**Product**
A floor-standing six-axis arc welding robot, complete with wire feeder and air-cooled torch.

**Who needs it and why**
- Fabrication shops that weld small steel parts in batches. They run the robot themselves and pay for its repairs.
- A worn drive, a torn cable or a crash must cost a part and a shift, not a new arm or a week of re-teaching.

**Performance**
- Reach to the wrist centre: 1.4 m. Waist travel: at least ±150°.
- Payload: 6 kg at the tool flange, torch included, with its centre of mass up to 80 mm ahead of the flange and 50 mm off its axis.
- Speed: at least 150°/s on the three main axes and 250°/s on the wrist axes.
- Repeatability: ±0.1 mm.
- Welding: 1.2 mm wire, 350 A at 60% duty, in a cell at up to 40 °C.
- The feeder's mount holds 150 N.
- Mass: at most 220 kg, for the usual shop hoist.
- Protection: IP54.

**Interfaces**
- Pedestal with a closed top: four M16 threads on a 300 mm square, and two 12 mm pins at (150, −122) and (−150, 122) mm from the waist axis, x forward.
- Tool flange: ISO 9409-1-50-4-M6.
- Drive cabinet on single-phase 220 V. Cabinet and welding supply stand apart.

**Repair**
- Axis zeros can be restored on the shop floor without measuring equipment.
- A new torch keeps the taught tool point.
- Cables can be replaced without cutting off their plugs.
- The main axes have mechanical limits that hold a stalled drive. A full-speed overrun may not damage the main structure.

**Business**
- 300 a year. Mid-priced: cost matters, but not ahead of uptime.
- The maker is a machine builder with a general machine shop. Permanent moulds don't pay at this volume, and its boring head stops at 180 mm.

---

## What the stretched arm asks of each joint

The worst static case is the arm stretched level with 6 kg at the flange. I take the joints as J1 waist, J2 shoulder, J3 elbow, J4 forearm roll, J5 wrist bend and J6 twist.

Reach is 165 mm from waist to shoulder, 580 mm of lower arm, and √(645² + 150²) = 662 mm from elbow to wrist centre: 1,407 mm.

Estimated masses are 19 kg for the lower arm, 27 kg for the elbow with feeder, 10 kg for the forearm and 3 kg for the wrist.

- J2: (19×0.27 + 27×0.68 + 10×0.98 + 3×1.28 + 6×1.46) × 9.81 ≈ 450 N m.
- J3: (27×0.10 + 10×0.40 + 3×0.70 + 6×0.88) × 9.81 ≈ 138 N m. Another 2 kg of torch cable, borne at the wrist centre, makes it about 151, and J2's about 475.
- J5: (6×0.22 + 3×0.06) × 9.81 ≈ 14.7 N m. J4 sees about the same with the wrist bent.
- J6: 6×0.05×9.81 ≈ 3 N m.
- J1 carries no weight, but turns about 60 kg m².

## Choices that shape the arm

| Choice | Taken | Alternative | Why it loses |
|---|---|---|---|
| Waist | Hollow reducer, motor beside it | Motor on the axis | The harness would hang outside and be dragged round ±150° |
| Shoulder reducer | Size 80, 784 N m | Size 40, same diameter | Rated near 410 N m, below the 450 needed |
| Feeder | On the elbow | On the pedestal | The wire is pushed along the whole arm and through every bend |
| | | On the forearm | It rolls with J4, and 5 kg moved 0.3 m out costs J3 15 N m |
| Torch cable | Outside the wrist | Through a hollow wrist | The J6 motor must leave its axis, and a cable change strips the wrist |
| Lower arm | One box beam on one side | A yoke on both sides | A second hub and bearing at each joint, for strength that isn't needed |

The outside cable has a price: J6 is held to ±200°. The torch's tail would meet the forearm at 125° up, so J5 stops at 110° up; it goes 130° down.

## Drives against loads

Continuous torque is motor torque times ratio, less 20% in cycloidal and 30% in strain wave gears, or the reducer's rating if that is lower.

| Axis | Motor | Ratio | Gives, N m | Needs, N m | Speed |
|---|---|---|---|---|---|
| J1 | 1.5 kW | 100 | 380 | 60 kg m² to full speed in 0.5 s | 175°/s |
| J2 | 2 kW | 129 | 650 | 450 to 475 | 175°/s |
| J3 | 1 kW | 105 | 167 | 138 to 151 | 185°/s |
| J4 | 200 W | 75 | 33 | 15 | 330°/s |
| J5 | 200 W | 75 | 16 | 14.7 | 360°/s |
| J6 | 100 W | 50 | 11 | 3 | 600°/s |

J6 is the fastest: 600 × 50 / 6 = 5,000 rpm, and its motor allows 6,000. The reducers' own main bearings carry the joints, and J5 has a second bearing in the fork's other prong. Every axis motor has a brake and an absolute encoder; a two-cell board in the base keeps the turn counts when power is off.

**J1.** A 26-tooth pinion drives an 80-tooth gear round a guard tube of 52 mm bore. The reducer's seat is 182 mm wide, beyond the boring head. It is milled 0.12 mm oversize, so the unit can sit 0.08 mm off centre. That moves the tooth play by 2 × 0.08 × tan 20° = 0.06 mm, out of 0.2.

**J4 and J5.** Belts of 48 to 32 teeth put the motors beside the axes. The J4 axis stays hollow: a 19.6 mm tube passes a 12 mm plug beside the other three wrist leads.

## Links

The lower arm's beam is 142 mm wide and 77 mm thick, with 8 mm side walls. J2's peak of 1,950 N m bends it to about 17 MPa, so foundry practice sets the walls. The nine M12 screws at J2, at about 60 kN each, hold 9 × 60 × 0.15 × 0.05 ≈ 4 kN m by friction. A bare M12 head would press on the aluminium with 540 MPa, so a steel plate lies under the heads.

Lower arm, elbow, forearm and wrist are aluminium: iron weighs 2.7 times as much, and each extra kilogram in the forearm costs J3 4 N m. Base and turntable load no lifting joint, so they are iron.

## Stops that spare the castings

Each main axis meets polyurethane, on a steel pin everywhere but at J2's rear.

- J1: a 60 mm block on the turntable meets a 40 mm buffer at 208 mm radius, 1° past ±165°. The stalled drive pushes 1,100 / 0.208 = 5.3 kN, at most 80 MPa in the pin.
- J2: forward, the arm's flank meets the buffer on a lever of about 83 mm. The stalled drive pushes 1,950 / 0.083 = 23.5 kN, about 420 MPa at the pin's root. Backward, about 15 kN lands on a 25 mm buffer with an M6 stud, on a cast block of the turntable. That is 31 MPa, several times what such polyurethane usually carries.
- J3: 410 / 0.093 = 4.4 kN, about 440 MPa in an 11 mm nose. This holds only with the drive's torque limit set to 410 N m, the reducer's own peak: at full current the motor would push about 700 N m and bring the nose to about 750 MPa, where it starts to bend. The arm's own weight adds at most 475 N m at J2 and 151 at J3, which makes at most about 520 and 600 MPa.

A full-speed overrun at J3, or forward at J2, bends the pin, which is then unscrewed and replaced. J1's 24 mm pin hardly bends, and J2's rear buffer has no pin, so there the castings must prove themselves in a test.

## Materials and processes at 300 a year

Sand casting needs only patterns. It asks for about 1.3° of draft and for machined seats wherever something fits.

| Pieces | Material | Process |
|---|---|---|
| Base | Cast iron | Sand cast, milled |
| Turntable | Ductile iron | Sand cast, milled |
| Lower arm, elbow housing, rear cap, inlet box, forearm, its covers, wrist body | Aluminium A356 | Sand cast, milled |
| Centre gear, pinion | 16MnCr5 | Turned, hobbed, case-hardened, bore ground |
| Roll plate, torch mount, link, holder and cap | 6061-T6 | Milled |
| Roll flange, roll tube, large pulleys, bearing cap, wrist nose | 6061-T6 | Turned |
| Waist tube, drive shaft, twist hub, tool flange, torch rod | Steel C45 | Turned |
| Waist stop | Steel C45 | Milled |
| Stop pins | 42CrMo4 | Turned from tempered bar |
| Connector and outlet plates, sleeve clamp, conduit bracket | Steel DC01 | Laser-cut; bracket bent |
| Hub plates, bend plate | Steel S235 | Laser-cut |
| Outlet and front covers, hood | 5052-H32 | Laser-cut; hood bent |
| Feeder shelf | Phenolic laminate | Cut, drilled, tapped |
| Hood stay | 6061-T6 | Sawn, tapped |
| Gaskets | NBR | Die-cut |
| Battery board | FR4 | Etched, populated |

Bought: motors, reducers, belts, small pulleys, bearings, seals, buffers, connectors, feeder and torch.

## Welding current and harness

The harness rises through the waist, leaves in a 42 mm sleeve round the shoulder hub, runs up inside the lower arm and enters the elbow. The sleeve, its end fittings and the cable glands are split and close round the leads, so plugs stay on.

The 70 mm² welding cable gives off 350² × 0.6 × 0.34 mΩ/m ≈ 25 W/m. I estimate up to 89 °C in its core, so it is insulated for 105 °C and the other leads for 90 °C. The laminate shelf, the torch's plastic jacket and a plastic conduit coupling keep the current and the live wire off the arm.

## Keeping zeros and the tool point

Each joint has two parallel 4 mm holes, 32 mm apart along the axis and 24 mm round it. A key with two sliding pins, 40 mm apart, enters both only at zero; it isn't in the model yet. Two dowels locate the torch link, flats keep its rod from turning, the rod's ends are set flush with link and holder, and a pin keys the torch.

## Assembly and repair

1. Screw the waist reducer into the turntable, lower both onto the base and screw them together from below; add the guard tube.
2. Add waist and shoulder drives, lower arm, and the elbow with its J3 drive.
3. Add the J4 drive, the forearm, and the wrist with the J5 and J6 drives.
4. Draw in the harness, close the covers, set the zeros, then fit feeder, hood and torch.

The large motors come off with four screws each; at J2 and J3 the arm must be propped first, since the brakes go with the motors. Changing the waist reducer means lifting the whole arm off the base. Whether that, or a new harness, fits in one shift is still to be timed.

## Verdict on the brief

| Target | Verdict |
|---|---|
| Reach 1.4 m; waist ±150° | Met: 1,407 mm; ±165° |
| 6 kg payload | Not yet shown: J3 and J5 stand at up to 92% of rating on estimated masses, so the links must be weighed; J5 to be tested with the torch cable's pull, and given a larger reducer if it needs over 16 N m |
| Speeds | Met: 175°/s and 330°/s at the slowest axes |
| ±0.1 mm | To be tested; if J1's play spoils it, the waist gears must run closer |
| 350 A at 60%, 40 °C | To be tested; feeder and contact tip are made for 1.2 mm wire |
| Feeder mount 150 N | Met: at the shelf's far edge, 150 N × 0.12 m bends the laminate to about 3 MPa, of the 100 or so that it bears |
| 220 kg | About 170 kg estimated; to be weighed |
| IP54 | To be tested; the pedestal must close the base from below |
| Pedestal, flange, 220 V | Pedestal and flange met: four 18 mm holes on the 300 mm square, two of 12 mm for the pins; four M6 on a 50 mm circle. The motors are for 220 V, but how the cabinet feeds their 5 kW from one phase has to be worked out |
| Zeros, torch point | To be tested |
| Cables with plugs on | To be tested: the fittings open, but the last plugs must pass a nearly full waist tube |
| Stops | The pins hold a stall by calculation, J3's only with its drive limited to 410 N m; J2's rear buffer must grow or be backed by a metal stop; it and all overruns to be tested |
| Mid price | Not costed |

Weak spots:

- J5 has about 1 N m left for the torch cable's pull.
- The waist gears' play, up to 0.26 mm with the reducer off centre, becomes 0.26 / 80 / 32.5 × 1,407 ≈ 0.14 mm at full reach, so accurate seams should be approached from one side.
- With J2 back past 60°, the controller must keep J3 above 70° down, or the arm meets the conduit bracket.

design.py (build123d, millimetres) builds the pieces and their assembly, and ends with product, the parts list, where each made piece names the folder of its shop programs. Its other words: bodies: what moves as one, the first standing still; joins: how the copies of a body hold; joints: a tree, each at 0 in the pose drawn; holds_by: the pair that keeps a setting, or hand, or load; stops: copies that meet at the end of a range; couples: gears, screws, belts and cables; springs: their two ends; cables: drawn only; order: each copy with the way it comes from, and how far; show: about six seconds of the product at work; stands: false if it is held, hung or bolted down; mounted: what a wall, door or bench holds; part_of: the larger machine; yearly: how many are made in a year; spec: the ratings, loads, sizes and flows of such a product; drives: what moves each axis; tools: tool points with their payload. Part 1 of 6:

FILE: design.py
"""Six-axis arc welding robot, 1.4 m reach, 6 kg, with wire feeder and air-cooled torch."""

import math
from bisect import bisect
from collections import namedtuple
from functools import cache
from itertools import accumulate

from build123d import *


# Skeleton
SHOULDER_X, SHOULDER_Z = 165, 585
ARM_L = 580
ELBOW_RISE = 150  # J4 above J3
WRIST_X = 645  # J5 ahead of J3
FLANGE_X = 134  # tool flange ahead of J5
WAIST_POSE, SHOULDER_POSE, ELBOW_POSE = 41, -23, 6
DRAFT = 1.3  # degrees, on all castings
SLOPE = math.tan(math.radians(DRAFT))
LEAD = 0.6  # lead-in of seats and spigots
PLAY = 0.04  # off a spigot's diameter
WIDE_PLAY = 0.12  # on a bought unit's seat that is too wide for the boring head
TIGHT = 0.02  # off the bore that a bearing is pressed into
FLOAT = 0.5  # end play of a support bearing's sliding ring
GRIP = 0.01  # on a journal that a bearing is pressed onto

# Bought units, in the frames of their catalogue classes
Servo = namedtuple("Servo", "watts frame flange_t pilot pilot_h pcd bolts thread shaft shaft_l key stator brake encoder encoder_d grams top_rpm")
SERVO_1500 = Servo(1500, 130, 14, 110, 5, 145, 4, 8, 22, 50, 6, 140, 40, 25, 70, 8200, 5000)
SERVO_2000 = SERVO_1500._replace(watts=2000, stator=155, grams=9000)
SERVO_1000 = SERVO_1500._replace(watts=1000, stator=130, grams=7000)
SERVO_200 = Servo(200, 60, 8, 50, 3, 70, 4, 5, 14, 30, 5, 62, 28, 22, 54, 1400, 6000)
SERVO_100 = Servo(100, 40, 6, 30, 2.5, 46, 2, 4, 8, 25, 3, 48, 22, 18, 38, 650, 6000)

# The flange seats on z = 0 with the body in a bore below it; the output looks up
Reducer = namedtuple("Reducer", "name ratio od flange_t pcd bolts thread body depth body_top out_d out_z out_thread bore grams")
RV_50C = Reducer("cycloidal reducer, hollow, size 50, 490 N m", 32.54, 222, 26, 204, 8, 10, 182, 12, 46, 170, 54, 10, 78, 14600)
RV_80N = Reducer("cycloidal reducer, compact, size 80, 784 N m", 129, 189, 24, 175, 16, 8, 160, 32, 36, 140, 42, 12, 37, 9300)
RV_20E = Reducer("cycloidal reducer, size 20, 167 N m", 105, 145, 20, 134, 16, 6, 122, 30, 28, 105, 35, 10, 37, 4700)
WAVE_25 = Reducer("strain wave reducer, hollow unit 25, 39 N m", 50, 115, 9, 102, 12, 4, 90, 27.5, 18, 76, 21, 4, 29, 2050)
WAVE_17 = Reducer("strain wave reducer, hollow unit 17, 16 N m", 50, 84, 7, 74, 12, 3, 64, 28.5, 17, 54, 20, 3, 19, 1000)
WAVE_17_OPEN = WAVE_17._replace(name="strain wave reducer, unit 17, output lip seal, O-ring groove on its spigot, input side open to the grease room, 16 N m")  # the motor's own shaft seal closes that room
WaveEnds = namedtuple("WaveEnds", "shaft input_d input_pcd input_z out_pcd out_bolts")
WAVE_ENDS = {WAVE_25: WaveEnds(35, 42, 35.5, -33.5, 57, 12), **dict.fromkeys((WAVE_17, WAVE_17_OPEN), WaveEnds(24, 32, 25.5, -35.5, 40, 12))}
WAVE_INPUT_DEPTH = 4.5
SHOULDER_MOTOR_TURN, ELBOW_MOTOR_TURN = 40, -27

# Seals
CORD, WRIST_CORD = 2.5, 1.5
GROOVES = {CORD: (3.2, 1.9), WRIST_CORD: (2, 1.15)}  # width and depth for O-rings on a face, squeezed 24%
ORING_W, ORING_DEPTH = 3.4, 2  # O-rings round a spigot, squeezed 20%
MOTOR_CORD, MOTOR_CORNER = 2, 2.8  # O-rings in the chamfer of a motor's pilot, squeezed 18%
DECK_RING, HUB_RING, TUBE_RING_Z = 120, 42, 8
NOSE_RING, FLANGE_RING, SCREW_SEAL = 33, 29, (4.5, 7, 1)  # they close the grease room of J6: under the motor, the tool flange and the motor's screws
GASKET_T, GASKET_SET, GASKET_EYE = 1.2, 1, 4.5  # self-adhesive rubber under the covers, squeezed 17%; its width round a screw
V_RING_W, V_RING_H, WAIST_RING_D = 8, 6.5, 328  # V-rings of type VL: fitted width, height; the seat under the turntable's skirt

# Stop pins in polyurethane sleeves. A pin's plain shank stands in a bore
Pin = namedtuple("Pin", "d length nose nose_l key")  # the nose stands out and carries the sleeve
STOP_PIN, WAIST_PIN = Pin(19, 55, 19, 20, 10), Pin(24, 44, 24, 20, 10)
ELBOW_PIN = Pin(19, 60, 11, 23, 6)  # bears the stalled drive; a runaway bends its slim nose, which spares both castings
PIN_THREAD, PIN_REACH, PIN_RELIEF = 16, 20, (13, 4)
BUFFER_D, REAR_BUFFER_L = 25, 14
Buffer = namedtuple("Buffer", "pin d")
BUFFERS = {"Waist buffer": Buffer(WAIST_PIN, 40), "Shoulder buffer": Buffer(STOP_PIN, BUFFER_D), "Buffer": Buffer(ELBOW_PIN, BUFFER_D)}

# Zero holes, a parallel pair across each joint. They lie apart along the axis and round it, so a turn changes their distance by 0.6 of the arc:
# a key with two sliding pins, 40 apart, enters both only in the home pose
ZERO_D, ZERO_DEPTH, ZERO_ALONG, ZERO_ACROSS = 4, 7, 32, 24
WAIST_ZERO_Z, SHOULDER_ZERO_Y, ELBOW_ZERO_Y, ROLL_ZERO_X, BEND_ZERO_Y, TWIST_ZERO_X = 264.5, -68, -56, 237, 44, 110  # the middle of each pair
TWIST_ZERO_TURN = 34
ZERO_SPOT_D, ZERO_SPOT_SINK, FLANGE_ZERO_DEPTH = 7, 3, 6  # spot face under which the tool flange's zero hole starts square

# Base; its own x points to the robot's front
BASE_R, BASE_H, BASE_WALL = 175, 274, 8
FOOT, FOOT_T, FOOT_R = 356, 20, 14
BOLT_SQUARE, JACK_PITCH, BOLT_HOLE = 300, 260, 18
ANCHOR_L, WASHER_T = 27, 3  # the base bolts' length in the pedestal
BASE_PINS, BASE_PIN_D = [(150, -122), (-150, 122)], 12  # for the pedestal's two locating pins
DECK_Z, DECK_T, DECK_BOSS_R, DECK_UNDER, WELL_R = 204, 16, 95, 202, 159
BOX_X, BOX_W, BOX_H = -235, 200, 200  # connector box
BOX_WINDOW, BOX_SCREWS, BOX_MID = (150, 140), (170, 156), 102
WAIST_BUFFER_R, WAIST_BUFFER_Z, WAIST_LUG = 208, 263, 26
PLATE_T, BEND_R = 2.66, 3
POWER_THREAD = 50
PANEL_SOCKETS = {"Power socket": (-38, 64, POWER_THREAD), "Signal socket": (49, 58, 36), "Welding socket": (12, 93, 24),
                 "Feeder socket": (57, 100, 20), "Grease outlet": (62, 131, 14), "Gas coupling": (62, 157, 12)}  # y, z, thread
EARTH_AT, EARTH_PITCH, EARTH_NUT_T = (-62, 130), 66, 4.7  # the earth bar's middle, and its two studs
EARTH_BAR_W, EARTH_BAR_T, EARTH_BAR_H, EARTH_WAYS, EARTH_WAY_PITCH = 11, 3, 16, 8, 6
FIXTURE_THREAD = 8  # fine; the castings are screwed down by these holes for milling, and taper plugs then close them
SUMP_D, SUMP_DEPTH, DECK_PLUG, DECK_EARTH = 114, 3, (-42, -30.5), (-42, 30.5)
BOARD, BOARD_T, BOARD_HOLES, BOARD_PLUG, BOARD_Z, STANDOFF_L = (100, 56), 1.6, (92, 48), (-28, 20), 141, 10
CELL_ROWS, CELL_PEG = (3, -16), (23.25, 6)  # two AA holders, each with two pegs

# Waist drive
WAIST_SEAT = 276
WAIST_OUT = WAIST_SEAT - RV_50C.out_z
WAIST_OUT_PCD = 140
MODULE, PINION_TEETH, GEAR_TEETH, BACKLASH = 2, 26, 80, 0.1
GEAR_Z, GEAR_W, GEAR_BORE, GEAR_PCD = 299, 16, 76, 88
GEAR_ROOM_D, GEAR_ROOM_TOP = 172, 320
PINION_Y = MODULE * (PINION_TEETH + GEAR_TEETH) / 2
PINION_Z, PINION_W, PINION_L, PINION_HUB = 298, 18, 42, 40
PINION_ROOM_D, PINION_ROOM_Z = 62, 293
WAIST_MOTOR_Z, WAIST_PAD = 347, 140
EARS_FROM, EAR_L, EAR_W = 85, 20, 11  # the four screw ears on the rim of a large motor, from its flange
EAR_ROOM_D, EAR_ROOM_H, EAR_GAP = 28, 8, 2  # milled out of the rear housing's edge, clear of the waist motor's ear
FILL_Z, FILL_SPOT_D, FILL_SPOT_SINK = 326, 16, 2  # spot face in the motor pad's side, on which the grease plug seals
TUBE_D, TUBE_BORE, TUBE_TOP, TUBE_FLANGE, TUBE_FLANGE_T, TUBE_PCD = 60, 52, 338, 88, 5, 76
SEAL_D, SEAL_W = 80, 8

# Turntable
RIM_R, RIM_Z, RIM_TOP = 207, 293, 316
SKIRT_R, SKIRT_ROOM_R, SKIRT_Z = 179, 162, WAIST_SEAT  # its face reaches 6.5 past the V-ring's lip
HOUSE_R, HOUSE_TOP, HOUSE_X, HOUSE_Y, IRON_WALL = 198, 436, -132, 31, 8
HOUSE_GLANDS, GLAND_D = [(-98, 358), (-98, 402)], 32
HUB_R, DRUM_FACE, DRUM_BACK = 109, -68, 4
SHOULDER_SEAT, SHOULDER_MOTOR_Y, SHOULDER_WALL, MOTOR_BOSS_R = -50, 8, 24, 88
NECK = [(304, -60, 194, -168, 46, 2.2), (338, -40, 190, -130, 39, 2.3), (372, -15, 194, -98, 31, 2.5), (406, 5, 205, -77, 23, 2.7),
        (440, 25, 219, -66, 15, 2.9), (474, 45, 235, -62, 8, 3), (508, 65, 247, -60, 3.4, 3), (542, 80, 250, -58, 2.5, 3)]  # z, x from, x to, y near, y far, fullness
OUTLET_AT, OUTLET_TILT, OUTLET_Y = (45, 432), 40, -228
OUTLET, OUTLET_SCREWS, OUTLET_WINDOW = (126, 116), (110, 100), (92, 82)
OUTLET_END, SLEEVE_Y, SLEEVE_D = 61.5, -199, 42  # its end face from its middle; the sleeve leaves it outside the hub's face
OUTLET_PLATE, OUTLET_PLATE_SCREWS, OUTLET_SLEEVE = (114, 58), (92, 32), (-8, 0)
CUFF, CUFF_T, CUFF_PITCH, CUFF_D, CUFF_H = 56, 5, 44, 50, 16  # the sleeve's split fittings: square flange, screws, collar
CUFF_BORE, HARNESS_HOLE = 38, 44  # their throat; the holes under them, which pass every plug and the welding lug
COVER_T = 3.04
REAR_BLOCK, REAR_BLOCK_TOP, REAR_BLOCK_Y, REAR_BUFFER = (-26, 44), 517, -136, (28, -118)
REAR_BLOCK_HOLES = [(-16, -112), (-16, -98)]
POST, POST_TOP, POST_Y = (100, 156), 712, -32
POST_EYE, REAR_EYE, EYE_SEAT = (130, -17), (-8, -12), 31  # threads for two M12 eye bolts; the robot is hoisted with J2 at -35 and J3 at -80, before the conduit bracket goes on
BRACKET_X, BRACKET_W, BRACKET_H, BRACKET_FOOT, BRACKET_Y, CONDUIT_Z = 130, 56, 70, 30, -29, 762
BRACKET_SCREWS = [(116, -9), (144, -9)]
STOP_X, STOP, STOP_Z, STOP_PITCH = 196, (16, 60, 23), 283, 40
STOP_DOWELS = [(-8, 0), (8, 0)]
RIM_BEVEL, GAUGE_TURN = [(RIM_R - 3, RIM_TOP - 5.5), (RIM_R - 12, RIM_TOP + 1)], 3  # two screws on the bevel blank the threads for a dial gauge
SHOULDER_BUFFER, SHOULDER_BUFFER_Y, SHOULDER_BOSS_R = (165, 452), -88, 22

# Lower arm: z along it from J2
BEAM_W, BEAM_BACK, BEAM_FRONT, ALLOY_WALL = 142, -102, -178, 8
TOP_HUB_R, HUB_BLEND = 75, 90
HUB_FACE, TOP_HUB_FACE = -70, -62
ARM_FRONT = [(-125, -148), (130, BEAM_FRONT), (465, BEAM_FRONT), (670, -118)]  # z, y
ARM_BACK = [(670, -88), (500, -88), (400, BEAM_BACK + 1), (230, BEAM_BACK + 1), (140, -92), (-125, -92)]
ARM_EDGE = 8
WINDOW, TOP_WINDOW = (66, 112, 21), (46, -84, 13)  # radius at the hub, place and radius of the tip
WINDOW_Y = -116  # where the windows open into the hollow
SHOULDER_OUT, SHOULDER_WEB = SHOULDER_SEAT - RV_80N.out_z, -110
BEAM_FLOOR = -110
SHOULDER_OUT_PCD, SHOULDER_SPREAD = 100, 32  # three groups of three screws
ELBOW_SEAT, ELBOW_WEB, ELBOW_OUT_PCD = -32, -85, 64
ELBOW_OUT = ELBOW_SEAT - RV_20E.out_z
HUB_PLATE_T, HUB_PLATE_D, TOP_HUB_PLATE_D = 3.42, 130, 90
CLAMP_Z, CLAMP, CLAMP_T, CLAMP_PITCH, CLAMP_WINDOW = 315, (90, 104), 3.04, (74, 88), (60, 76)  # hatch in the beam's back, which carries the sleeve's clip
CLIP_AT, CLIP, CLIP_PITCH, CLAMP_EARTH, HARNESS_Y = (0, -18), (54, 24), 36, (-16, 22), -140

# Elbow housing: x along the forearm from J3
ELBOW_FACE, ELBOW_BACK, ELBOW_PAD_R, WEB_R = -60, 12, 80, 87
CASE_X, CASE_Z, CASE_Y = (-10, 160), (84, 228), (-64, 92)
BARREL_R, BARREL_X = 78, 232
ROLL_SEAT = 215
ROLL_OUT = ROLL_SEAT + WAVE_25.out_z
ROLL_FACE = ROLL_OUT - 2  # the roll flange's turned back, on which the V-ring's lip runs
FRONT_TILT, FRONT_OFF, FRONT_MID = 31, 112, 57  # front cover: slant, distance from J3, its middle along the slant
FRONT_COVER, FRONT_SCREWS, FRONT_Y = (176, 66), (158, 50), -24
ELBOW_BUFFER, ELBOW_BUFFER_Y = (54, 76), -62
ELBOW_RANGE, OVERRUN = (-80, 145), 2.5  # degrees from home; the buffer meets a lug so far past each end
STOP_LUG, STOP_LUG_Y = [(66, 0), (100, 0), (100, 12), (48, 40)], -65  # behind the lower arm's beam: outward from J3, and back from its face
BARREL_HOLE, ROOT_HOLES = (182, -75, 127), [(269, 0), (279, 0)]  # threads for cable clips
WITNESS_X, WITNESS = 213, (20, 4, 1.5)  # groove in the barrel, by which J4 is set roughly to zero: length, width, depth
ELBOW_FILL = (2 - WEB_R, 1.5, 0)
SHELF_Z, RAIL_Y, SHELF_SCREWS = 234, (-54, 72), [(x, y) for x in (14, 134) for y in (-40, 58)]
INLET_Y, INLET_X, INLET_PLUG, INLET_GAS = -122, 111, (-87, 191), (-107, 205)
INLET_SLEEVE, INLET_SLANT, INLET_WALL = (104, -93, 145), 45, 7  # the sleeve's seat looks back and outward, past the lower arm's sweep
CASE_GLANDS = [(126, 118), (126, 186)]  # for the J3 motor's leads and the welding cable
HANGER_AT, HANGER, HANGER_DROP, HANGER_SINK = (SHELF_SCREWS[-1][0], 0), (22, 12), 32, 6  # a clip under the roof holds the welding cable off the drive shaft; its screw is sunk in the front rail
INLET_CORNERS, INLET_RECESS = [(142, 104), (142, 215)], 6.5  # its front screws lie in recesses
INLET_SCREWS = [(52, 208), (48, 132), (98, 212), (98, 103), *INLET_CORNERS]
REAR_WINDOW = (-51, 83.5), (104, 208)
CAP_X, CAP_WALL, CAP_FLANGE = -146, 4, 4
CAP_SCREWS = [(y, z) for y in (-54, 83) for z in (93, 219)]

# Roll drive
BELT_PITCH, BELT_W, SMALL_TEETH, LARGE_TEETH = 3, 9, 32, 48
GROOVE_D, GROOVE_SINK, TOOTH_R, PULLEY_FACE = 1.92, 0.32, 0.3, 10  # HTD 3M: grooves 1.28 deep, rounded tips
ROLL_BELT_TEETH, BEND_BELT_TEETH = 75, 150
ROLL_PLATE_T, ROLL_BELT_X = 9, -33
ROLL_PLATE_X = CASE_X[0] - ROLL_PLATE_T
ROLL_PLATE_SCREWS, ROLL_PLATE_DOWELS = [(y, z) for y in (-10, 40) for z in (96, 216)], [(15, 96), (15, 216)]
LEAD_HOLES, LEAD_HOLE_D = {"Wrist socket": (-38, 133), "Wrist signal socket": (-38, 167)}, 20
DRIVE_D, DRIVE_BORE, DRIVE_END = 30, 26, -30
GUARD_D, GUARD_BORE, GUARD_END = 23.812, 19.6, -43  # stock tube, 15/16 inch with a wall of 0.083; a plug of 12 passes beside the three other leads
SNAP_ROOT, SNAP_SLOT, SNAP_T, SNAP_WIDE, SNAP_GAP = 21.2, 1.3, 1.2, 1.75, 3  # groove and snap ring SW 22, behind the tube's bearing

# Forearm: x along J4 from J3
ROOT_X, ROOT_PCD, ROOT_PILOT, ROOT_BORE, SEAL_SPIGOT = 248, 132, 100, 92, 134
ROOT_POCKET, ROOT_FLAT, ROOT_SPREAD = (260, 306), 57.5, 16.5  # four flats, with two screws each
FORE_NECK = [(ROOT_X, BARREL_R), (280, BARREL_R - 1), (300, 65), (352, 60), (400, 55)]  # x, radius
FORE_X, FORE_R, FORE_Y = 362, 57, 69  # centre of the rear end, half height, half width
SLOT_X, SLOT_Y, BOSS_R, BOSS_Y = 540, 48, 49, 35
COVER_Y, COVER_R, COVER_WALL, COVER_SEAT = 99, 35, 4, 74
COVER_SCREWS = [(x, z) for x in (449, 547) for z in (50, -50)] + [(WRIST_X + 51, 0), (FORE_X - 51, 0)]
BEND_OUT, BEND_PLATE_Y, BEND_BELT_Y = 31, 62, 86
BEND_SEAT = BEND_OUT + WAVE_17.out_z - WAVE_17.flange_t
BEND_PLATE, BEND_PLATE_SCREWS = (100, 76), (80, 44)
CAP_SEAT, CAP_D, CAP_PILOT, CAP_PCD, CAP_BORE = -48, 76, 56, 66, 30  # bearing cap
PLUG_D, PLUG_ENDS, PLUG_CLIP_X, PLUG_CLIP_PITCH, PLUG_CLIP_RISE = 12, (-14, 14, 40), 542, 26, 9  # the J6 motor's in-line plugs lie in a clip under the near cover

# Wrist: x along J6 from J5
WRIST_R, WRIST_Y, NOSE_R, NOSE_X, NOSE_PILOT = 52, 33, 46, 62, 62
NOSE_PCD, NOSE_SEAT, WRIST_MOUTH = 80, 74, 56
CHIN_X, CHIN_Y = (44, 59), 31  # ledge under the nose's flange
TWIST_SEAT, TWIST_MOTOR_X = 100, 50
LEAD_WAY_W, LEAD_WAY_Y = 22, -27  # channel in which the J6 motor's leads lie while it is slid in
NOSE_PORT_X, NOSE_PORT_R, NOSE_PORT_TURNS = 69, 42, (-15, 105)  # grease inlet and vent of J6
TWIST_OUT = TWIST_SEAT + WAVE_17.out_z
FLANGE_D, FLANGE_PCD, FLANGE_RECESS = 63, 50, 31.5  # ISO 9409-1-50-4-M6

# Torch and its bracket
MOUNT_D, MOUNT_T, LINK_T = 66, 20, 20
LINK_SCREWS = [(144, 43), (144, 58)]
LINK_DOWELS, TORCH_KEY_H = [(139, 50.5), (150, 50.5)], 3  # they and a pin in the holder's saddle keep the tool point
ROD_AT, TORCH_TILT, ROD_D, ROD_L = (216, 128), 20, 12, 66
HOLDER_AT, HOLDER, TORCH_RISE, TORCH_D = 43, (26, 42), 62, 24  # along the rod; section; rod to torch; clamped diameter
NECK_D, NECK_RUN, NECK_BEND, NECK_R, NECK_END, NOZZLE_D, NOZZLE_L = 13, 71, 40, 70, 20, 21, 80

# Feeder, shelf and hood, in the elbow's coordinates
SHELF_X, SHELF_Y, SHELF_T = (-24, 212), (-163, 76), 12.7
SHELF_TOP = SHELF_Z + SHELF_T
HOOD_X, HOOD_Z, HOOD_Y, HOOD_T, HOOD_BEND, HOOD_R = (-17, 226), (233, 473), 92, 1.9, 2, 4
STAY_AT, STAY, STAY_PITCH = (-9, 10), (12.7, 38.1), 24  # flat bar under the hood's rear edge
HOOD_SCREWS, LATCH_AT, KNOB_AT = (89, 198), (113, 300), (195, 279)
WIRE_Y, WIRE_Z, ROLL_X, ROLL_D = 47, 364, 56, 36
FEEDER_SCREWS = [(x, y) for x in (42, 80) for y in (-34, 66)]
WELD_D, WELD_CLIP_AT, WELD_CLIP_ARM = 16, (0, -88), 17  # welding cable of 70 mm2; its clip's screw, and how far beside it the cable lies

# Dowels: diameter, length, and how much of it is pressed in
DOWELS = {"Flange pin": (6, 12, 7), "Stop dowel": (8, 20, 11), "Roll plate dowel": (5, 16, 9), "Link dowel": (4, 16, 8), "Torch key": (4, 10, 10 - TORCH_KEY_H),
          "Root dowel": (6, 16, 9), "Nose dowel": (4, 10, 6)}
M6_OVER = 0.015  # the hardened stop dowels are ground to m6
STOP_SLIP, LINK_SLIP = 0.03, 0.01  # on the holes of the piece that slips over a pair of dowels
DOWEL_SLOT, SLOT_SLIP = 2, 0.02  # the roll plate's upper dowel stands in a slot that points at the lower one: its travel and side play

TABLE = Pos(0, 0, ANCHOR_L)  # the face on which the robot is bolted down
BASE = TABLE * Rot(0, 0, -WAIST_POSE)
SHOULDER = TABLE * Pos(SHOULDER_X, 0, SHOULDER_Z)
ARM = SHOULDER * Rot(0, SHOULDER_POSE, 0)
ELBOW = ARM * Pos(0, 0, ARM_L) * Rot(0, -ELBOW_POSE, 0)
FOREARM = ELBOW * Pos(0, 0, ELBOW_RISE)
WRIST = FOREARM * Pos(WRIST_X, 0, 0)
ROD = Pos(ROD_AT[0], 0, ROD_AT[1]) * Rot(0, TORCH_TILT, 0)  # in the wrist's coordinates
TORCH = ROD * Pos(HOLDER_AT, 0, TORCH_RISE)
OUTLET_BOX = Pos(OUTLET_AT[0], 0, OUTLET_AT[1]) * Rot(0, -OUTLET_TILT, 0)  # in the turntable's coordinates
FRONT = Rot(0, FRONT_TILT, 0) * Pos(FRONT_OFF, FRONT_Y, FRONT_MID)  # in the elbow's coordinates

X, Y, Z = Vector(1, 0, 0), Vector(0, 1, 0), Vector(0, 0, 1)
FLIP = Rot(180, 0, 0)
UP = (Align.CENTER, Align.CENTER, Align.MIN)
DOWN = (Align.CENTER, Align.CENTER, Align.MAX)
CLEAR = {3: 3.4, 4: 4.5, 5: 5.5, 6: 6.6, 8: 9, 10: 11, 12: 13.5}
PITCH = {3: 0.5, 4: 0.7, 5: 0.8, 6: 1, 8: 1.25, 10: 1.5, 12: 1.75, 16: 2}
FINE = {10: 10.5, 12: 13}
HEAD = {3: 5.5, 4: 7, 5: 8.5, 6: 10, 8: 13, 10: 16, 12: 18, 16: 24}
BUTTON_HEAD = {3: (5.7, 1.65), 4: (7.6, 2.2), 5: (9.5, 2.75)}
KEY_DEPTH = {3: 1.4, 5: 2.3, 6: 2.8}  # DIN 6885, in the hub


# Helpers

def side(y):
    """The plane at y in which a sketch has the piece's x and z; it looks toward -y."""
    return Plane.XZ.offset(-y)


def facing(at, normal, turn=0):
    """A place whose z looks along the normal and whose x is the piece's x (its y, if the normal is x)."""
    normal = Vector(normal)
    across = Y if abs(normal.Y) < 0.5 and abs(normal.X) > 0.01 else X
    return Location(Plane(Vector(at), across, normal)) * Rot(0, 0, turn)


def spot(place, x=0, y=0, z=0):
    return (place * Pos(x, y, z)).position


def way(place, direction):
    return spot(place, *direction) - place.position


def ring(pcd, count, start=0):
    return [(pcd / 2 * math.cos(a), pcd / 2 * math.sin(a)) for a in (math.radians(start + 360 * k / count) for k in range(count))]


def corners(length, width):
    return [(a * length / 2, b * width / 2) for a, b in ((1, 1), (-1, 1), (-1, -1), (1, -1))]


def block(x, y, z, mode=Mode.ADD):
    """A box between limits."""
    with Locations((min(x), min(y), min(z))):
        Box(abs(x[1] - x[0]), abs(y[1] - y[0]), abs(z[1] - z[0]), align=Align.MIN, mode=mode)


def rod(place, d, length, mode=Mode.ADD):
    """A cylinder that stands on a place."""
    with Locations(place):
        Cylinder(d / 2, length, align=UP, mode=mode)


def turned(profile, place=Location()):
    """A solid of revolution about the place's z from (radius, z) corners."""
    with BuildPart() as solid:
        with BuildSketch(Plane.XZ):
            Polygon(*profile, align=None)
        revolve(axis=Axis.Z)
    return solid.part.moved(place)


def band(bore, outside, z0, z1, place=Location()):
    return turned([(bore / 2, z0), (outside / 2, z0), (outside / 2, z1), (bore / 2, z1)], place)


def pulled(sketch, length, place, taper=DRAFT):
    """A sketch drawn out along the place's z with draft."""
    with BuildPart() as solid:
        extrude(sketch, amount=length, dir=(0, 0, 1), taper=taper)
    return solid.part.moved(place)


def across(sketch, near, far=None, parting=0):
    """A sketch in x and z drawn with draft from the parting to y = near, and the other way to y = far."""
    with BuildPart() as solid:
        add(pulled(sketch, parting - near, Location(side(parting))))
        if far is not None:
            add(pulled(sketch, far - parting, Location(side(parting))).mirror(side(parting)))
    return solid.part


def outline(points, radius=0):
    with BuildSketch() as sketch:
        area = sum(a[0] * b[1] - a[1] * b[0] for a, b in zip(points, [*points[1:], points[0]]))
        Polygon(*(points if area > 0 else points[::-1]), align=None)
        if radius:
            fillet(sketch.vertices(), radius)
    return sketch.sketch


def panel(u, v, radius=0):
    return outline([(u[0], v[0]), (u[1], v[0]), (u[1], v[1]), (u[0], v[1])], radius)


def centred(length, width, radius=0):
    return panel((-length / 2, length / 2), (-width / 2, width / 2), radius)


def disc(r, at=(0, 0)):
    with BuildSketch() as sketch:
        with Locations(at):
            Circle(r)
    return sketch.sketch


def drop(r, reach, tip, at=(0, 0)):
    """Two circles and their tangents; the small one lies reach further along v."""
    a, s = math.asin((r - tip) / abs(reach)), math.copysign(1, reach)
    with BuildSketch() as sketch:
        add(disc(r, at))
        add(disc(tip, (at[0], at[1] + reach)))
        add(outline([(at[0] + k * q * math.cos(a), at[1] + v + s * q * math.sin(a)) for k, q, v in ((1, r, 0), (1, tip, reach), (-1, tip, reach), (-1, r, 0))]))
    return sketch.sketch


def rim_of(solid, direction):
    """The edges round the faces that look one way."""
    edges = [e for f in solid.faces() if f.normal_at().dot(direction) > 0.9 for e in f.edges()]
    return [e for e in edges if sum(e.is_same(other) for other in edges) == 1]


def section(x, y0, y1, z0, z1, n):
    """The outline across X at x, widest at z = 0 and drafted from there. n: 2 is an ellipse, 3 is full."""
    y, half, edges = (y0 + y1) / 2, (y1 - y0) / 2, []
    for high in (z1, z0):
        lean = 2 * SLOPE * abs(high)
        turns = [k * math.pi / 400 for k in range(401)]
        rise = [abs(math.sin(t)) ** (2 / n) if 0 < k < 400 else 0 for k, t in enumerate(turns)]
        fine = [Vector(x, y + (half - lean * r) * math.copysign(abs(math.cos(t)) ** (2 / n), math.cos(t)), high * r) for t, r in zip(turns, rise)]
        run = [0, *accumulate((b - a).length for a, b in zip(fine, fine[1:]))]
        spots = [(bisect(run, s := run[-1] * k / 12) - 1, s) for k in range(1, 12)]
        points = [fine[0], *(fine[i] + (fine[i + 1] - fine[i]) * ((s - run[i]) / (run[i + 1] - run[i])) for i, s in spots), fine[-1]]
        ways = [Vector(0, -lean, sign * high).normalized() * min(run[-1] / 12, 2 * abs(high)) for sign in (1, -1)]
        edges.append(Edge.make_spline(points, ways, parameters=list(range(13)), scale=False))
    return Wire(edges)


def flowing(rows, at):
    """A smooth solid through sections."""
    return Solid.make_loft([at * section(*row) for row in rows])


# Holes and seats stand in tables, which the pieces, their programs and their screws share.
# A place looks out of the face; the points lie in its x and y.
Holes = namedtuple("Holes", "label place points d depth kind pitch")
Seat = namedtuple("Seat", "label place d depth fit lead")
Groove = namedtuple("Groove", "label place ring cord", defaults=[CORD])  # in a face, for an O-ring of that bore


def tapped(label, place, points, d, depth, pitch=None):
    return Holes(label, place, points, d, depth, "tap", pitch or PITCH[d])


def drilled(label, place, points, d, depth):
    return Holes(label, place, points, d, depth, "drill", 0)


def reamed(label, place, points, d, depth):
    return Holes(label, place, points, d, depth, "ream", 0)


def dowel_holes(name, place, points):
    d, length, depth = DOWELS[name]
    return reamed("dowel holes", place, points, d, depth)


def zero_hole(middle, r, end):
    """One of a pair, at its end -1 or 1, in a rim of that radius. The pair's middle has the joint's axis as z, and the holes look along its x."""
    mouth = math.sqrt(r ** 2 - ((ZERO_ACROSS - ZERO_D) / 2) ** 2)
    return reamed("zero hole", middle * facing((mouth, end * ZERO_ACROSS / 2, end * ZERO_ALONG / 2), X), [(0, 0)], ZERO_D, ZERO_DEPTH)


def sunk(label, place, points, d, depth):
    """Counterbores and spot faces, flat at the bottom."""
    return Holes(label, place, points, d, depth, "sink", 0)


def seat(label, place, d, depth, fit=True, lead=LEAD):
    return Seat(label, place, d, depth, fit, lead if fit else 0)


def machine(features):
    """Cuts a table of holes, seats and grooves into the piece that is being built."""
    for f in features:
        if isinstance(f, Seat):
            mouth = [(f.d / 2, -f.lead), (f.d / 2 + f.lead, 0)] if f.lead else [(f.d / 2, 0)]
            add(turned([(0, 0), (0, -f.depth), (f.d / 2, -f.depth), *mouth], f.place), mode=Mode.SUBTRACT)
        elif isinstance(f, Groove):
            width, depth = GROOVES[f.cord]
            add(band(f.ring + f.cord - width, f.ring + f.cord + width, -depth, 0, f.place), mode=Mode.SUBTRACT)
        else:
            with Locations(*[f.place * Pos(*p) for p in f.points]):
                Cylinder(f.d / 2, f.depth, align=DOWN, mode=Mode.SUBTRACT)


def belt_centres(teeth):
    """The distance of the two pulleys under a belt of so many teeth."""
    free, step = BELT_PITCH * (teeth - (SMALL_TEETH + LARGE_TEETH) / 2), (LARGE_TEETH - SMALL_TEETH) * BELT_PITCH / (2 * math.pi)
    return (free + math.sqrt(free ** 2 - 8 * step ** 2)) / 4


ROLL_MOTOR_Y = belt_centres(ROLL_BELT_TEETH)
BEND_MOTOR_X = WRIST_X - belt_centres(BEND_BELT_TEETH)


# Skins of the castings

@cache
def base_body():
    with BuildPart() as body:
        add(pulled(centred(FOOT, FOOT, FOOT_R), FOOT_T, Location(), 2))
        add(pulled(disc(BASE_R - 0.5), BASE_H, Location(), 1.1))
        fillet([e for e in body.edges().filter_by(GeomType.CIRCLE) if abs(e.center().Z - FOOT_T) < 0.01 and e.radius > FOOT_R + 1], 2.5)
        add(pulled(panel((BOX_X - 5.9, -100), (-BOX_W / 2, BOX_W / 2), 6), BOX_H, Location()))  # connector box
        add(pulled(panel((-WAIST_BUFFER_R - WAIST_LUG, -163), (-WAIST_LUG, WAIST_LUG), 6), WAIST_BUFFER_Z - BOX_H + 3, Pos(0, 0, BOX_H - 1), 2))  # lug of the waist's stop pin
        add(turned([(0, WAIST_OUT + 3), (DECK_BOSS_R - 2, WAIST_OUT + 3), (DECK_BOSS_R + 6, DECK_Z + DECK_T), (WELL_R - 8, DECK_Z + DECK_T),
                    (WELL_R - 2, DECK_Z + DECK_T + 6), (WELL_R, BASE_H + 1), (0, BASE_H + 1)]), mode=Mode.SUBTRACT)
    return body.part


def roof(z):
    """All that lies above a ridge along x at that height, which falls to both sides with the draft."""
    with BuildPart() as sky:
        with BuildSketch(Plane.YZ):
            Polygon((-250, z - 250 * SLOPE), (0, z), (250, z - 250 * SLOPE), (250, z + 100), (-250, z + 100), align=None)
        extrude(amount=250, both=True)
    return sky.part


def house(inset):
    """The turntable's rear housing, in which the harness turns."""
    rear = HOUSE_X + inset
    with BuildPart() as part:
        with Locations((0, 0, RIM_TOP - 10 + inset)):
            Cone(HOUSE_R - inset, HOUSE_R - 4 - inset, HOUSE_TOP - RIM_TOP + 14 - 2 * inset, align=UP)
        with BuildSketch(Plane.XY.offset(RIM_Z)):
            add(outline([(rear + 220 * SLOPE, -220), (10 - inset, -220), (70 - inset, -70), (74 - inset, 0), (68 - inset, HOUSE_Y - inset), (rear + 1, HOUSE_Y - inset), (rear, 0)]))
        extrude(amount=200, mode=Mode.INTERSECT)
        add(roof(HOUSE_TOP - inset), mode=Mode.SUBTRACT)
        fillet([e for e in part.edges() if e.center().X < HOUSE_X + 20 and e.center().Y < -100 and e.bounding_box().size.Z > 50], 20 - inset)
    return part.part


def outlet_box(inset):
    grow = -OUTLET_Y * SLOPE - inset
    half = OUTLET[0] / 2 + grow, OUTLET[1] / 2 + grow
    return across(panel((-half[0], half[0]), (-half[1], half[1]), 13 - inset / 2), OUTLET_Y + 1.25 * inset, 12 - inset).moved(OUTLET_BOX)


@cache
def turntable_body():
    upright = Plane((0, 0, 0), Z, Y)
    with BuildPart() as rim:
        add(turned([(0, SKIRT_Z), (SKIRT_R - 2, SKIRT_Z), (SKIRT_R + 1, SKIRT_Z + 9), (RIM_R - 3, RIM_Z), (RIM_R, RIM_Z + 4), (RIM_R, RIM_TOP - 10), *RIM_BEVEL, (0, RIM_TOP + 1)]))
        add(roof(RIM_TOP), mode=Mode.SUBTRACT)
    with BuildPart() as gear_roof:
        add(turned([(0, RIM_Z), (GEAR_ROOM_D / 2 + 14, RIM_Z), (GEAR_ROOM_D / 2 + 9, TUBE_TOP), (0, TUBE_TOP)]))
        add(roof(TUBE_TOP - 5), mode=Mode.SUBTRACT)
    with BuildPart() as body:
        add([rim.part, flowing(NECK, upright), house(0)])
        fillet([e for e in body.edges(Select.NEW) if e.bounding_box().max.Z < RIM_TOP + 1], 3)
        add(outlet_box(0))
        add(gear_roof.part)
        add(across(disc(HUB_R + 1, (SHOULDER_X, SHOULDER_Z)), DRUM_FACE, DRUM_BACK))
        add(across(disc(MOTOR_BOSS_R, (SHOULDER_X, SHOULDER_Z)), -10, SHOULDER_MOTOR_Y))  # motor boss
        add(across(panel(REAR_BLOCK, (HOUSE_TOP - 10, REAR_BLOCK_TOP + 4.6), 6), REAR_BLOCK_Y, 10))
        add(across(panel(POST, (SHOULDER_Z + 80, POST_TOP + 2), 4), POST_Y, 3))
        add(across(disc(SHOULDER_BOSS_R, SHOULDER_BUFFER), SHOULDER_BUFFER_Y - 2))
        add(across(panel((SKIRT_ROOM_R + 1, STOP_X + 2), (SKIRT_Z - 2, RIM_Z + 4), 2), -STOP[1] / 2, STOP[1] / 2))
        add(across(panel((-WAIST_PAD / 2 - 3, WAIST_PAD / 2 + 3), (RIM_Z, WAIST_MOTOR_Z + 5.8), 6), -1, PINION_Y + WAIST_PAD / 2))  # motor pad
    return body.part


def arm_outline(inset):
    with BuildSketch() as sketch:
        Circle(HUB_R + 0.5 - inset)
        add(disc(TOP_HUB_R + 0.5 - inset, (0, ARM_L)))
        add(panel((inset - BEAM_W / 2, BEAM_W / 2 - inset), (0, ARM_L)))
        fillet([v for v in sketch.vertices() if 20 < v.Y < ARM_L - 5 and abs(abs(v.X) - BEAM_W / 2 + inset) < 0.01], HUB_BLEND + inset)
    return sketch.sketch


def arm_profile(inset, back):
    """The arm seen from the front, drawn out across its width."""
    with BuildPart() as part:
        with BuildSketch(Plane.YZ) as sketch:
            add(outline([(y + inset, z) for z, y in ARM_FRONT] + [(y, z) for z, y in back]))
            fillet([v for v in sketch.vertices() if abs(v.X - BEAM_FRONT - inset) < 0.01], 60)
        extrude(amount=150, both=True)
    return part.part


def stop_lug(limit):
    """Seen from the side."""
    ahead = math.copysign(1, limit)
    place = Pos(0, ARM_L) * Rot(0, 0, math.degrees(math.atan2(*ELBOW_BUFFER[::-1])) + limit + ahead * OVERRUN)
    return outline([tuple(spot(place, r, ahead * (BUFFER_D / 2 - (STOP_LUG_Y - BEAM_BACK) * SLOPE / 2 + back)))[:2] for r, back in STOP_LUG], 3)


@cache
def arm_body():
    with BuildPart() as body:
        add(across(arm_outline(0), BEAM_FRONT - 5, -80, BEAM_BACK))
        add(arm_profile(0, ARM_BACK), mode=Mode.INTERSECT)
        fillet(rim_of(body, -Y), ARM_EDGE)
        for r, z, y in ((HUB_R, 0, HUB_FACE), (TOP_HUB_R, ARM_L, TOP_HUB_FACE)):
            add(turned([(0, 0), (r - 0.2, 0), (r - 0.2 - (y - BEAM_BACK) * SLOPE, y - BEAM_BACK), (0, y - BEAM_BACK)], facing((0, BEAM_BACK, z), Y)))
        for limit in ELBOW_RANGE:
            add(across(stop_lug(limit), BEAM_BACK - 3, STOP_LUG_Y, BEAM_BACK))
    return body.part


def slant(off, along):
    """x and z of a point beside the elbow's slanted front."""
    p = spot(Rot(0, FRONT_TILT, 0), off, 0, along)
    return p.X, p.Z


def elbow_web():
    off, a = FRONT_OFF + 3.2, math.radians(FRONT_TILT)
    toe = ((off - WEB_R * math.sin(a)) / math.cos(a), -WEB_R)
    with BuildSketch() as sketch:
        Circle(WEB_R)
        add(outline([(0, -WEB_R), toe, slant(off, FRONT_MID + 108), (CASE_X[0], CASE_Z[0] + 30), (CASE_X[0], 0)]))
    return sketch.sketch


def elbow_case(inset, rear):
    with BuildPart() as part:
        add(across(panel((rear, CASE_X[1] - inset), (CASE_Z[0] + inset, CASE_Z[1] - inset), 9 - inset / 2), CASE_Y[0] + 2 + inset, CASE_Y[1] - inset))
        fillet([e for f in part.faces().filter_by(Axis.Y) for e in f.edges()], 6 - inset / 2)
    return part.part


@cache
def elbow_body():
    axis = facing((0, 0, ELBOW_RISE), X)
    with BuildPart() as body:
        add(elbow_case(0, CASE_X[0] - 9))
        add(across(elbow_web(), ELBOW_FACE, ELBOW_BACK - 2))
        add(turned([(0, 0), (ELBOW_PAD_R + 0.4, 0), (ELBOW_PAD_R, ELBOW_BACK), (0, ELBOW_BACK)], facing((0, 0, 0), Y)))  # motor pad
        add(turned([(0, 130), (58, 130), (BARREL_R, 168), (BARREL_R, BARREL_X), (0, BARREL_X)], axis))
        add(across(disc(PIN_THREAD + 1.5, ELBOW_BUFFER), ELBOW_BUFFER_Y - 2))
        add(across(panel((38, 153), (CASE_Z[0] + 9, CASE_Z[1] - 3), 8), CASE_Y[0] - 2))  # pad of the inlet box
        for x in {x for x, y in SHELF_SCREWS}:  # rails under the shelf
            add(across(panel((x - 13, x + 13), (CASE_Z[1] - 22, SHELF_Z + 3.5), 3), *RAIL_Y))
    return body.part


def rear_cap(inset):
    rows = [(ROLL_PLATE_X - 1 + inset, -60, 89, 86, 226, 44), (-62, -58, 85, 88, 218, 44), (-104, -54, 75, 93, 205, 43), (-133, -46, 57, 104, 188, 37), (CAP_X + inset, -33, 39, 119, 172, 24)]  # x, y, z, corner
    with BuildPart() as part:
        for k, (x, y0, y1, z0, z1, r) in enumerate(rows):
            wall = inset * (1, 1, 1.1, 1.5, 1.5)[k]
            with BuildSketch(Plane.YZ.offset(x)):
                add(panel((y0 + wall, y1 - wall), (z0 + wall, z1 - wall), r - wall))
        loft()
    return part.part


def inlet_slant(inset, z):
    """What lies outside the sleeve's slanted seat, or outside a face so far under it, between two heights."""
    with BuildPart() as part:
        for y, lean in ((CASE_Y[0] + 5, 0), (INLET_Y - 2, 1.6)):
            x = INLET_SLEEVE[0] + (INLET_SLEEVE[1] - y) * math.tan(math.radians(INLET_SLANT)) + inset / math.cos(math.radians(INLET_SLANT))
            with BuildSketch(side(y)):
                add(panel((50, x), (z[0] - lean, z[1] + lean)))
        loft()
    return part.part


def inlet_recesses(wall, floor):
    r = INLET_RECESS + wall
    return [across(panel((x - r, x + 30), (z + s * r, z - s * 30), r - 0.5), INLET_Y - 3, floor, INLET_Y - 2) for (x, z), s in zip(INLET_CORNERS, (1, -1))]


def inlet_body():
    low, high = INLET_SLEEVE[2] - CUFF / 2, INLET_SLEEVE[2] + CUFF / 2
    with BuildPart() as part:
        for y, points in ((CASE_Y[0], [(INLET_X - 3, 96), (153, 96), (151, 223), (INLET_X - 3, 223)]), (INLET_Y, [(INLET_X - 1.6, 104), (143, 104), (147, 217), (INLET_X - 1.6, 217)])):
            with BuildSketch(side(y)):
                add(outline(points, 4))
        loft()
        add(across(panel((66, 120), (low - 6, high + 2.5), 3), INLET_Y + 12, None, CASE_Y[0] - 1))
        add(inlet_slant(-2, (low - 7, high + 3)), mode=Mode.SUBTRACT)
        add(across(panel((40, 120), (97, 221), 7), CASE_Y[0] - 6, None, CASE_Y[0]))
        add(across(panel((42, 135), (low - 9.5, low - 2), 2.5), INLET_Y + 4, None, CASE_Y[0] - 1))  # ledge under the sleeve
        add(inlet_recesses(0, CASE_Y[0] - 6), mode=Mode.SUBTRACT)
    return part.part


def fork_outline(r):
    with BuildSketch() as sketch:
        with Locations(((FORE_X + WRIST_X) / 2, 0)):
            SlotCenterToCenter(WRIST_X - FORE_X, 2 * r)
    return sketch.sketch


def gap(half):
    """The room between the prongs, which widens up and down with the draft."""
    with BuildPart() as part:
        for z in (-70, 0, 70):
            with BuildSketch(Plane.XY.offset(z)):
                add(panel((SLOT_X - abs(z) * SLOPE, 760), (-half - abs(z) * SLOPE, half + abs(z) * SLOPE), 10))
        loft(ruled=True)
    return part.part


@cache
def forearm_body():
    with BuildPart() as slot:
        add(gap(SLOT_Y))
        rod(facing((WRIST_X, -80, 0), Y), 2 * BOSS_R, 160, Mode.SUBTRACT)
        add(gap(BOSS_Y))
    with BuildPart() as body:
        add(turned([(0, ROOT_X), *[(r, x) for x, r in FORE_NECK], (0, FORE_NECK[-1][0])], facing((0, 0, 0), X)))
        fillet([e for e in body.edges().filter_by(GeomType.CIRCLE) if 270 < e.center().X < 360], 14)
        with BuildSketch(side(FORE_Y)):
            add(fork_outline(FORE_R))
        extrude(amount=2 * FORE_Y)
        add(slot.part, mode=Mode.SUBTRACT)
    return body.part


def cover_body(inset):
    """The near cover of the forearm."""
    with BuildPart() as part:
        for y, r in ((-FORE_Y + inset, FORE_R - 0.5 - inset), (-COVER_SEAT + inset / 3, FORE_R - 1 - inset), (-COVER_Y + inset, COVER_R - inset / 2)):
            with BuildSketch(side(y)):
                add(fork_outline(r))
        loft(ruled=True)
        fillet(part.faces().sort_by(Axis.Y)[0].edges(), 8 - inset)
    return part.part


@cache
def wrist_body():
    with BuildSketch() as plan:
        Circle(WRIST_R)
        add(panel((0, NOSE_X - 6), (-WRIST_Y, WRIST_Y)))
    with BuildPart() as body:
        add(across(plan.sketch, -WRIST_Y, WRIST_Y))
        add(across(panel(CHIN_X, (-NOSE_R, -20), 3), -CHIN_Y, CHIN_Y))
        add(turned([(0, NOSE_X - 12), (30, NOSE_X - 12), (NOSE_R, NOSE_X - 10), (NOSE_R, NOSE_X), (0, NOSE_X)], facing((0, 0, 0), X)))
    return body.part


# Base

def out_bolts(unit):
    """Where the threads of a reducer's output lie."""
    if unit in WAVE_ENDS:
        ends = WAVE_ENDS[unit]
        return ring(ends.out_pcd, ends.out_bolts, 180 / ends.out_bolts)
    groups = [p for k in (-1, 0, 1) for p in ring(SHOULDER_OUT_PCD, 3, 180 + k * SHOULDER_SPREAD)]
    return {RV_50C: ring(WAIST_OUT_PCD, 10), RV_80N: groups, RV_20E: ring(ELBOW_OUT_PCD, 6)}[unit]


def case_bolts(unit):
    return ring(unit.pcd, unit.bolts, 180 / unit.bolts if unit == RV_50C else 0)


def motor_bolts(motor):
    return ring(motor.pcd, motor.bolts, 45)


def pin_seat(place, name):
    """The bore and thread of the pin under a buffer."""
    pin = BUFFERS[name].pin
    return [seat("stop pin bore", place, pin.d, pin.length - pin.nose_l), tapped("stop pin thread", place * Pos(0, 0, pin.nose_l - pin.length), [(0, 0)], PIN_THREAD, PIN_REACH + 3)]


PANEL = facing((BOX_X, 0, 0), -X) * Rot(0, 0, 180)  # x is -y, y is z
FOOT_TOP, DECK_BELOW = Pos(0, 0, FOOT_T), facing((0, 0, DECK_UNDER), -Z)
BASE_FIXTURE = tapped("fixture threads", Pos(0, 0, DECK_Z + DECK_T), ring(260, 4, 45), FIXTURE_THREAD, DECK_T, 1)

WAIST_STOP, DECK_GROOVE = Pos(-WAIST_BUFFER_R, 0, WAIST_BUFFER_Z), Groove("O-ring groove", Pos(0, 0, WAIST_OUT), DECK_RING)
WAIST_ZERO = Pos(0, 0, WAIST_ZERO_Z) * Rot(0, 0, 90)
BASE_CUTS = [
    drilled("base bolt holes", facing((0, 0, 0), -Z), corners(BOLT_SQUARE, BOLT_SQUARE), BOLT_HOLE, FOOT_T),
    tapped("jacking threads", facing((0, 0, 0), -Z), corners(JACK_PITCH, BOLT_SQUARE), 10, FOOT_T),
    reamed("locating holes", FLIP, [(x, -y) for x, y in BASE_PINS], BASE_PIN_D, FOOT_T),
    seat("face under the deck", DECK_BELOW * Pos(0, 0, 3), 166, 3, False),
    tapped("guard tube threads", DECK_BELOW, ring(TUBE_PCD, 4), 5, 10),
    seat("pilot of the carrier", Pos(0, 0, WAIST_OUT + 3), RV_50C.out_d, 3),
    seat("grease sump", Pos(0, 0, WAIST_OUT), SUMP_D, SUMP_DEPTH, False),
    seat("guard tube bore", Pos(0, 0, WAIST_OUT - SUMP_DEPTH), TUBE_D, WAIST_OUT - SUMP_DEPTH - DECK_UNDER),
    seat("lead-in of the guard tube", DECK_BELOW, TUBE_D, 2),
    DECK_GROOVE,
    tapped("grease drain", Pos(0, 0, WAIST_OUT - SUMP_DEPTH), [(DECK_PLUG[0], -DECK_PLUG[1])], 10, WAIST_OUT - SUMP_DEPTH - DECK_UNDER, 1),
    tapped("earth thread", DECK_BELOW, [DECK_EARTH], 5, 10),
    drilled("carrier screw holes", Pos(0, 0, WAIST_OUT), out_bolts(RV_50C), CLEAR[10], WAIST_OUT - DECK_UNDER),
    seat("stop pin seat", WAIST_STOP * Pos(0, 0, 2), BUFFERS["Waist buffer"].d + 1, 2, False),
    *pin_seat(WAIST_STOP, "Waist buffer"),
    zero_hole(WAIST_ZERO, BASE_R - 5, -1),
    tapped("connector plate threads", PANEL * Pos(0, BOX_MID), corners(*BOX_SCREWS), 5, 17),
]


@cache
def base_room():
    """Under the deck and in the connector box."""
    r = BASE_R - BASE_WALL - 0.5
    with BuildPart() as room:
        add(turned([(0, -30), (r, -30), (r, 0), (r - 4, DECK_Z - 8), (r - 10, DECK_Z), (DECK_BOSS_R, DECK_Z), (DECK_BOSS_R - 6, DECK_UNDER - 3), (0, DECK_UNDER - 3)]))
        add(pulled(panel((BOX_X + 12, -100), (BASE_WALL - BOX_W / 2, BOX_W / 2 - BASE_WALL), 8), BOX_H - 20, Pos(0, 0, 12)))
        with BuildSketch(Plane(PANEL * Pos(0, BOX_MID, -20))):
            RectangleRounded(*BOX_WINDOW, 8)
        extrude(amount=50)
    return room.part


def make_base():
    with BuildPart() as base:
        add(base_body())
        add(base_room(), mode=Mode.SUBTRACT)
        block((BOX_X - 20, BOX_X), (-BOX_W, BOX_W), (0, BASE_H), Mode.SUBTRACT)
        add(band(WAIST_RING_D, 2 * BASE_R, SKIRT_Z - V_RING_W, BASE_H), mode=Mode.SUBTRACT)
        machine([BASE_FIXTURE, *BASE_CUTS])
    return base.part


def on_panel(y, z):
    return -y, z


BOARD_SCREWS = [(x, BOARD_Z + y) for x, y in corners(*BOARD_HOLES)]
EARTH_BAR = Pos(*on_panel(*EARTH_AT)) * FLIP * Rot(0, 0, -90)  # on the plate's inner face; its x runs up
EARTH_SCREWS = [on_panel(EARTH_AT[0], EARTH_AT[1] + s * EARTH_PITCH / 2) for s in (-1, 1)]
PANEL_SCREWS = [(x, BOX_MID + y) for x, y in corners(*BOX_SCREWS)]


def plate(shape, thickness, holes=()):
    """A flat piece from an outline and rows of (diameter, points)."""
    with BuildPart() as part:
        extrude(shape, amount=thickness, dir=(0, 0, 1))
        for d, points in holes:
            with Locations(*points):
                Hole(d / 2)
    return part.part


def gasket(outer, opening, points, d):
    """A rubber frame with an eye round each screw."""
    with BuildPart() as part:
        with BuildSketch():
            add(outer)
            add(opening, mode=Mode.SUBTRACT)
            with Locations(*points):
                Circle(CLEAR[d] / 2 + GASKET_EYE)
                Circle(CLEAR[d] / 2, mode=Mode.SUBTRACT)
        extrude(amount=GASKET_T)
    return part.part


def panel_outline():
    return panel((-BOX_W / 2 + 6, BOX_W / 2 - 6), (BOX_MID - 87, BOX_MID + 87), 6)


def make_connector_plate():
    sockets = [(d + 0.4, [on_panel(y, z)]) for y, z, d in PANEL_SOCKETS.values()]
    return plate(panel_outline(), PLATE_T, [(CLEAR[5], [*PANEL_SCREWS, *EARTH_SCREWS]), (CLEAR[3], BOARD_SCREWS), *sockets])


def make_panel_gasket():
    return gasket(panel_outline(), Pos(0, BOX_MID) * centred(BOX_WINDOW[0] + 14, BOX_WINDOW[1] + 14, 14), PANEL_SCREWS, 5)


def make_battery_board():
    return plate(centred(*BOARD), BOARD_T, [(3.2, corners(*BOARD_HOLES)), (2.65, [(s * CELL_PEG[0], y - s * CELL_PEG[1]) for y in CELL_ROWS for s in (1, -1)])])


TUBE_PROFILE = [(TUBE_BORE / 2 + 1, -TUBE_FLANGE_T), (TUBE_FLANGE / 2, -TUBE_FLANGE_T), (TUBE_FLANGE / 2, 0), ((TUBE_D - PLAY) / 2, 0), ((TUBE_D - PLAY) / 2, TUBE_TOP - DECK_UNDER - 3),
                (TUBE_D / 2 - 1.1, TUBE_TOP - DECK_UNDER), (TUBE_BORE / 2 + 1, TUBE_TOP - DECK_UNDER), (TUBE_BORE / 2, TUBE_TOP - DECK_UNDER - 1), (TUBE_BORE / 2, 1 - TUBE_FLANGE_T)]
TUBE_CUTS = [drilled("flange holes", facing((0, 0, -TUBE_FLANGE_T), -Z), ring(TUBE_PCD, 4), CLEAR[5], TUBE_FLANGE_T)]


def lathe_piece(profile, cuts=()):
    """A turned piece with its holes."""
    with BuildPart() as part:
        add(turned(profile))
        machine(cuts)
    return part.part


def make_waist_tube():
    with BuildPart() as tube:  # guards the harness and carries the seal's lip
        add(lathe_piece(TUBE_PROFILE, TUBE_CUTS))
        add(band(TUBE_D - 2 * ORING_DEPTH, TUBE_D + 1, TUBE_RING_Z - ORING_W / 2, TUBE_RING_Z + ORING_W / 2), mode=Mode.SUBTRACT)
    return tube.part


PIN_SOCKET, PIN_HOLE = 0.9, 1.2  # depths of the hexagon and of the hole under it, in widths of the key


def pin_profile(pin):
    r, nose, thread, root = (pin.d - PLAY) / 2, (pin.nose - PLAY) / 2, PIN_THREAD / 2, pin.length - pin.nose_l
    step = [(r, root - 1), (nose + 1, root - 1), (nose, root)] if nose < r else []
    return [(0, -PIN_REACH), (thread - 1.5, -PIN_REACH), (thread, 1.5 - PIN_REACH), (thread, 0), (r - 0.3, 0), (r, 0.3), *step, (nose, pin.length - 1), (nose - 1, pin.length), (0, pin.length)]
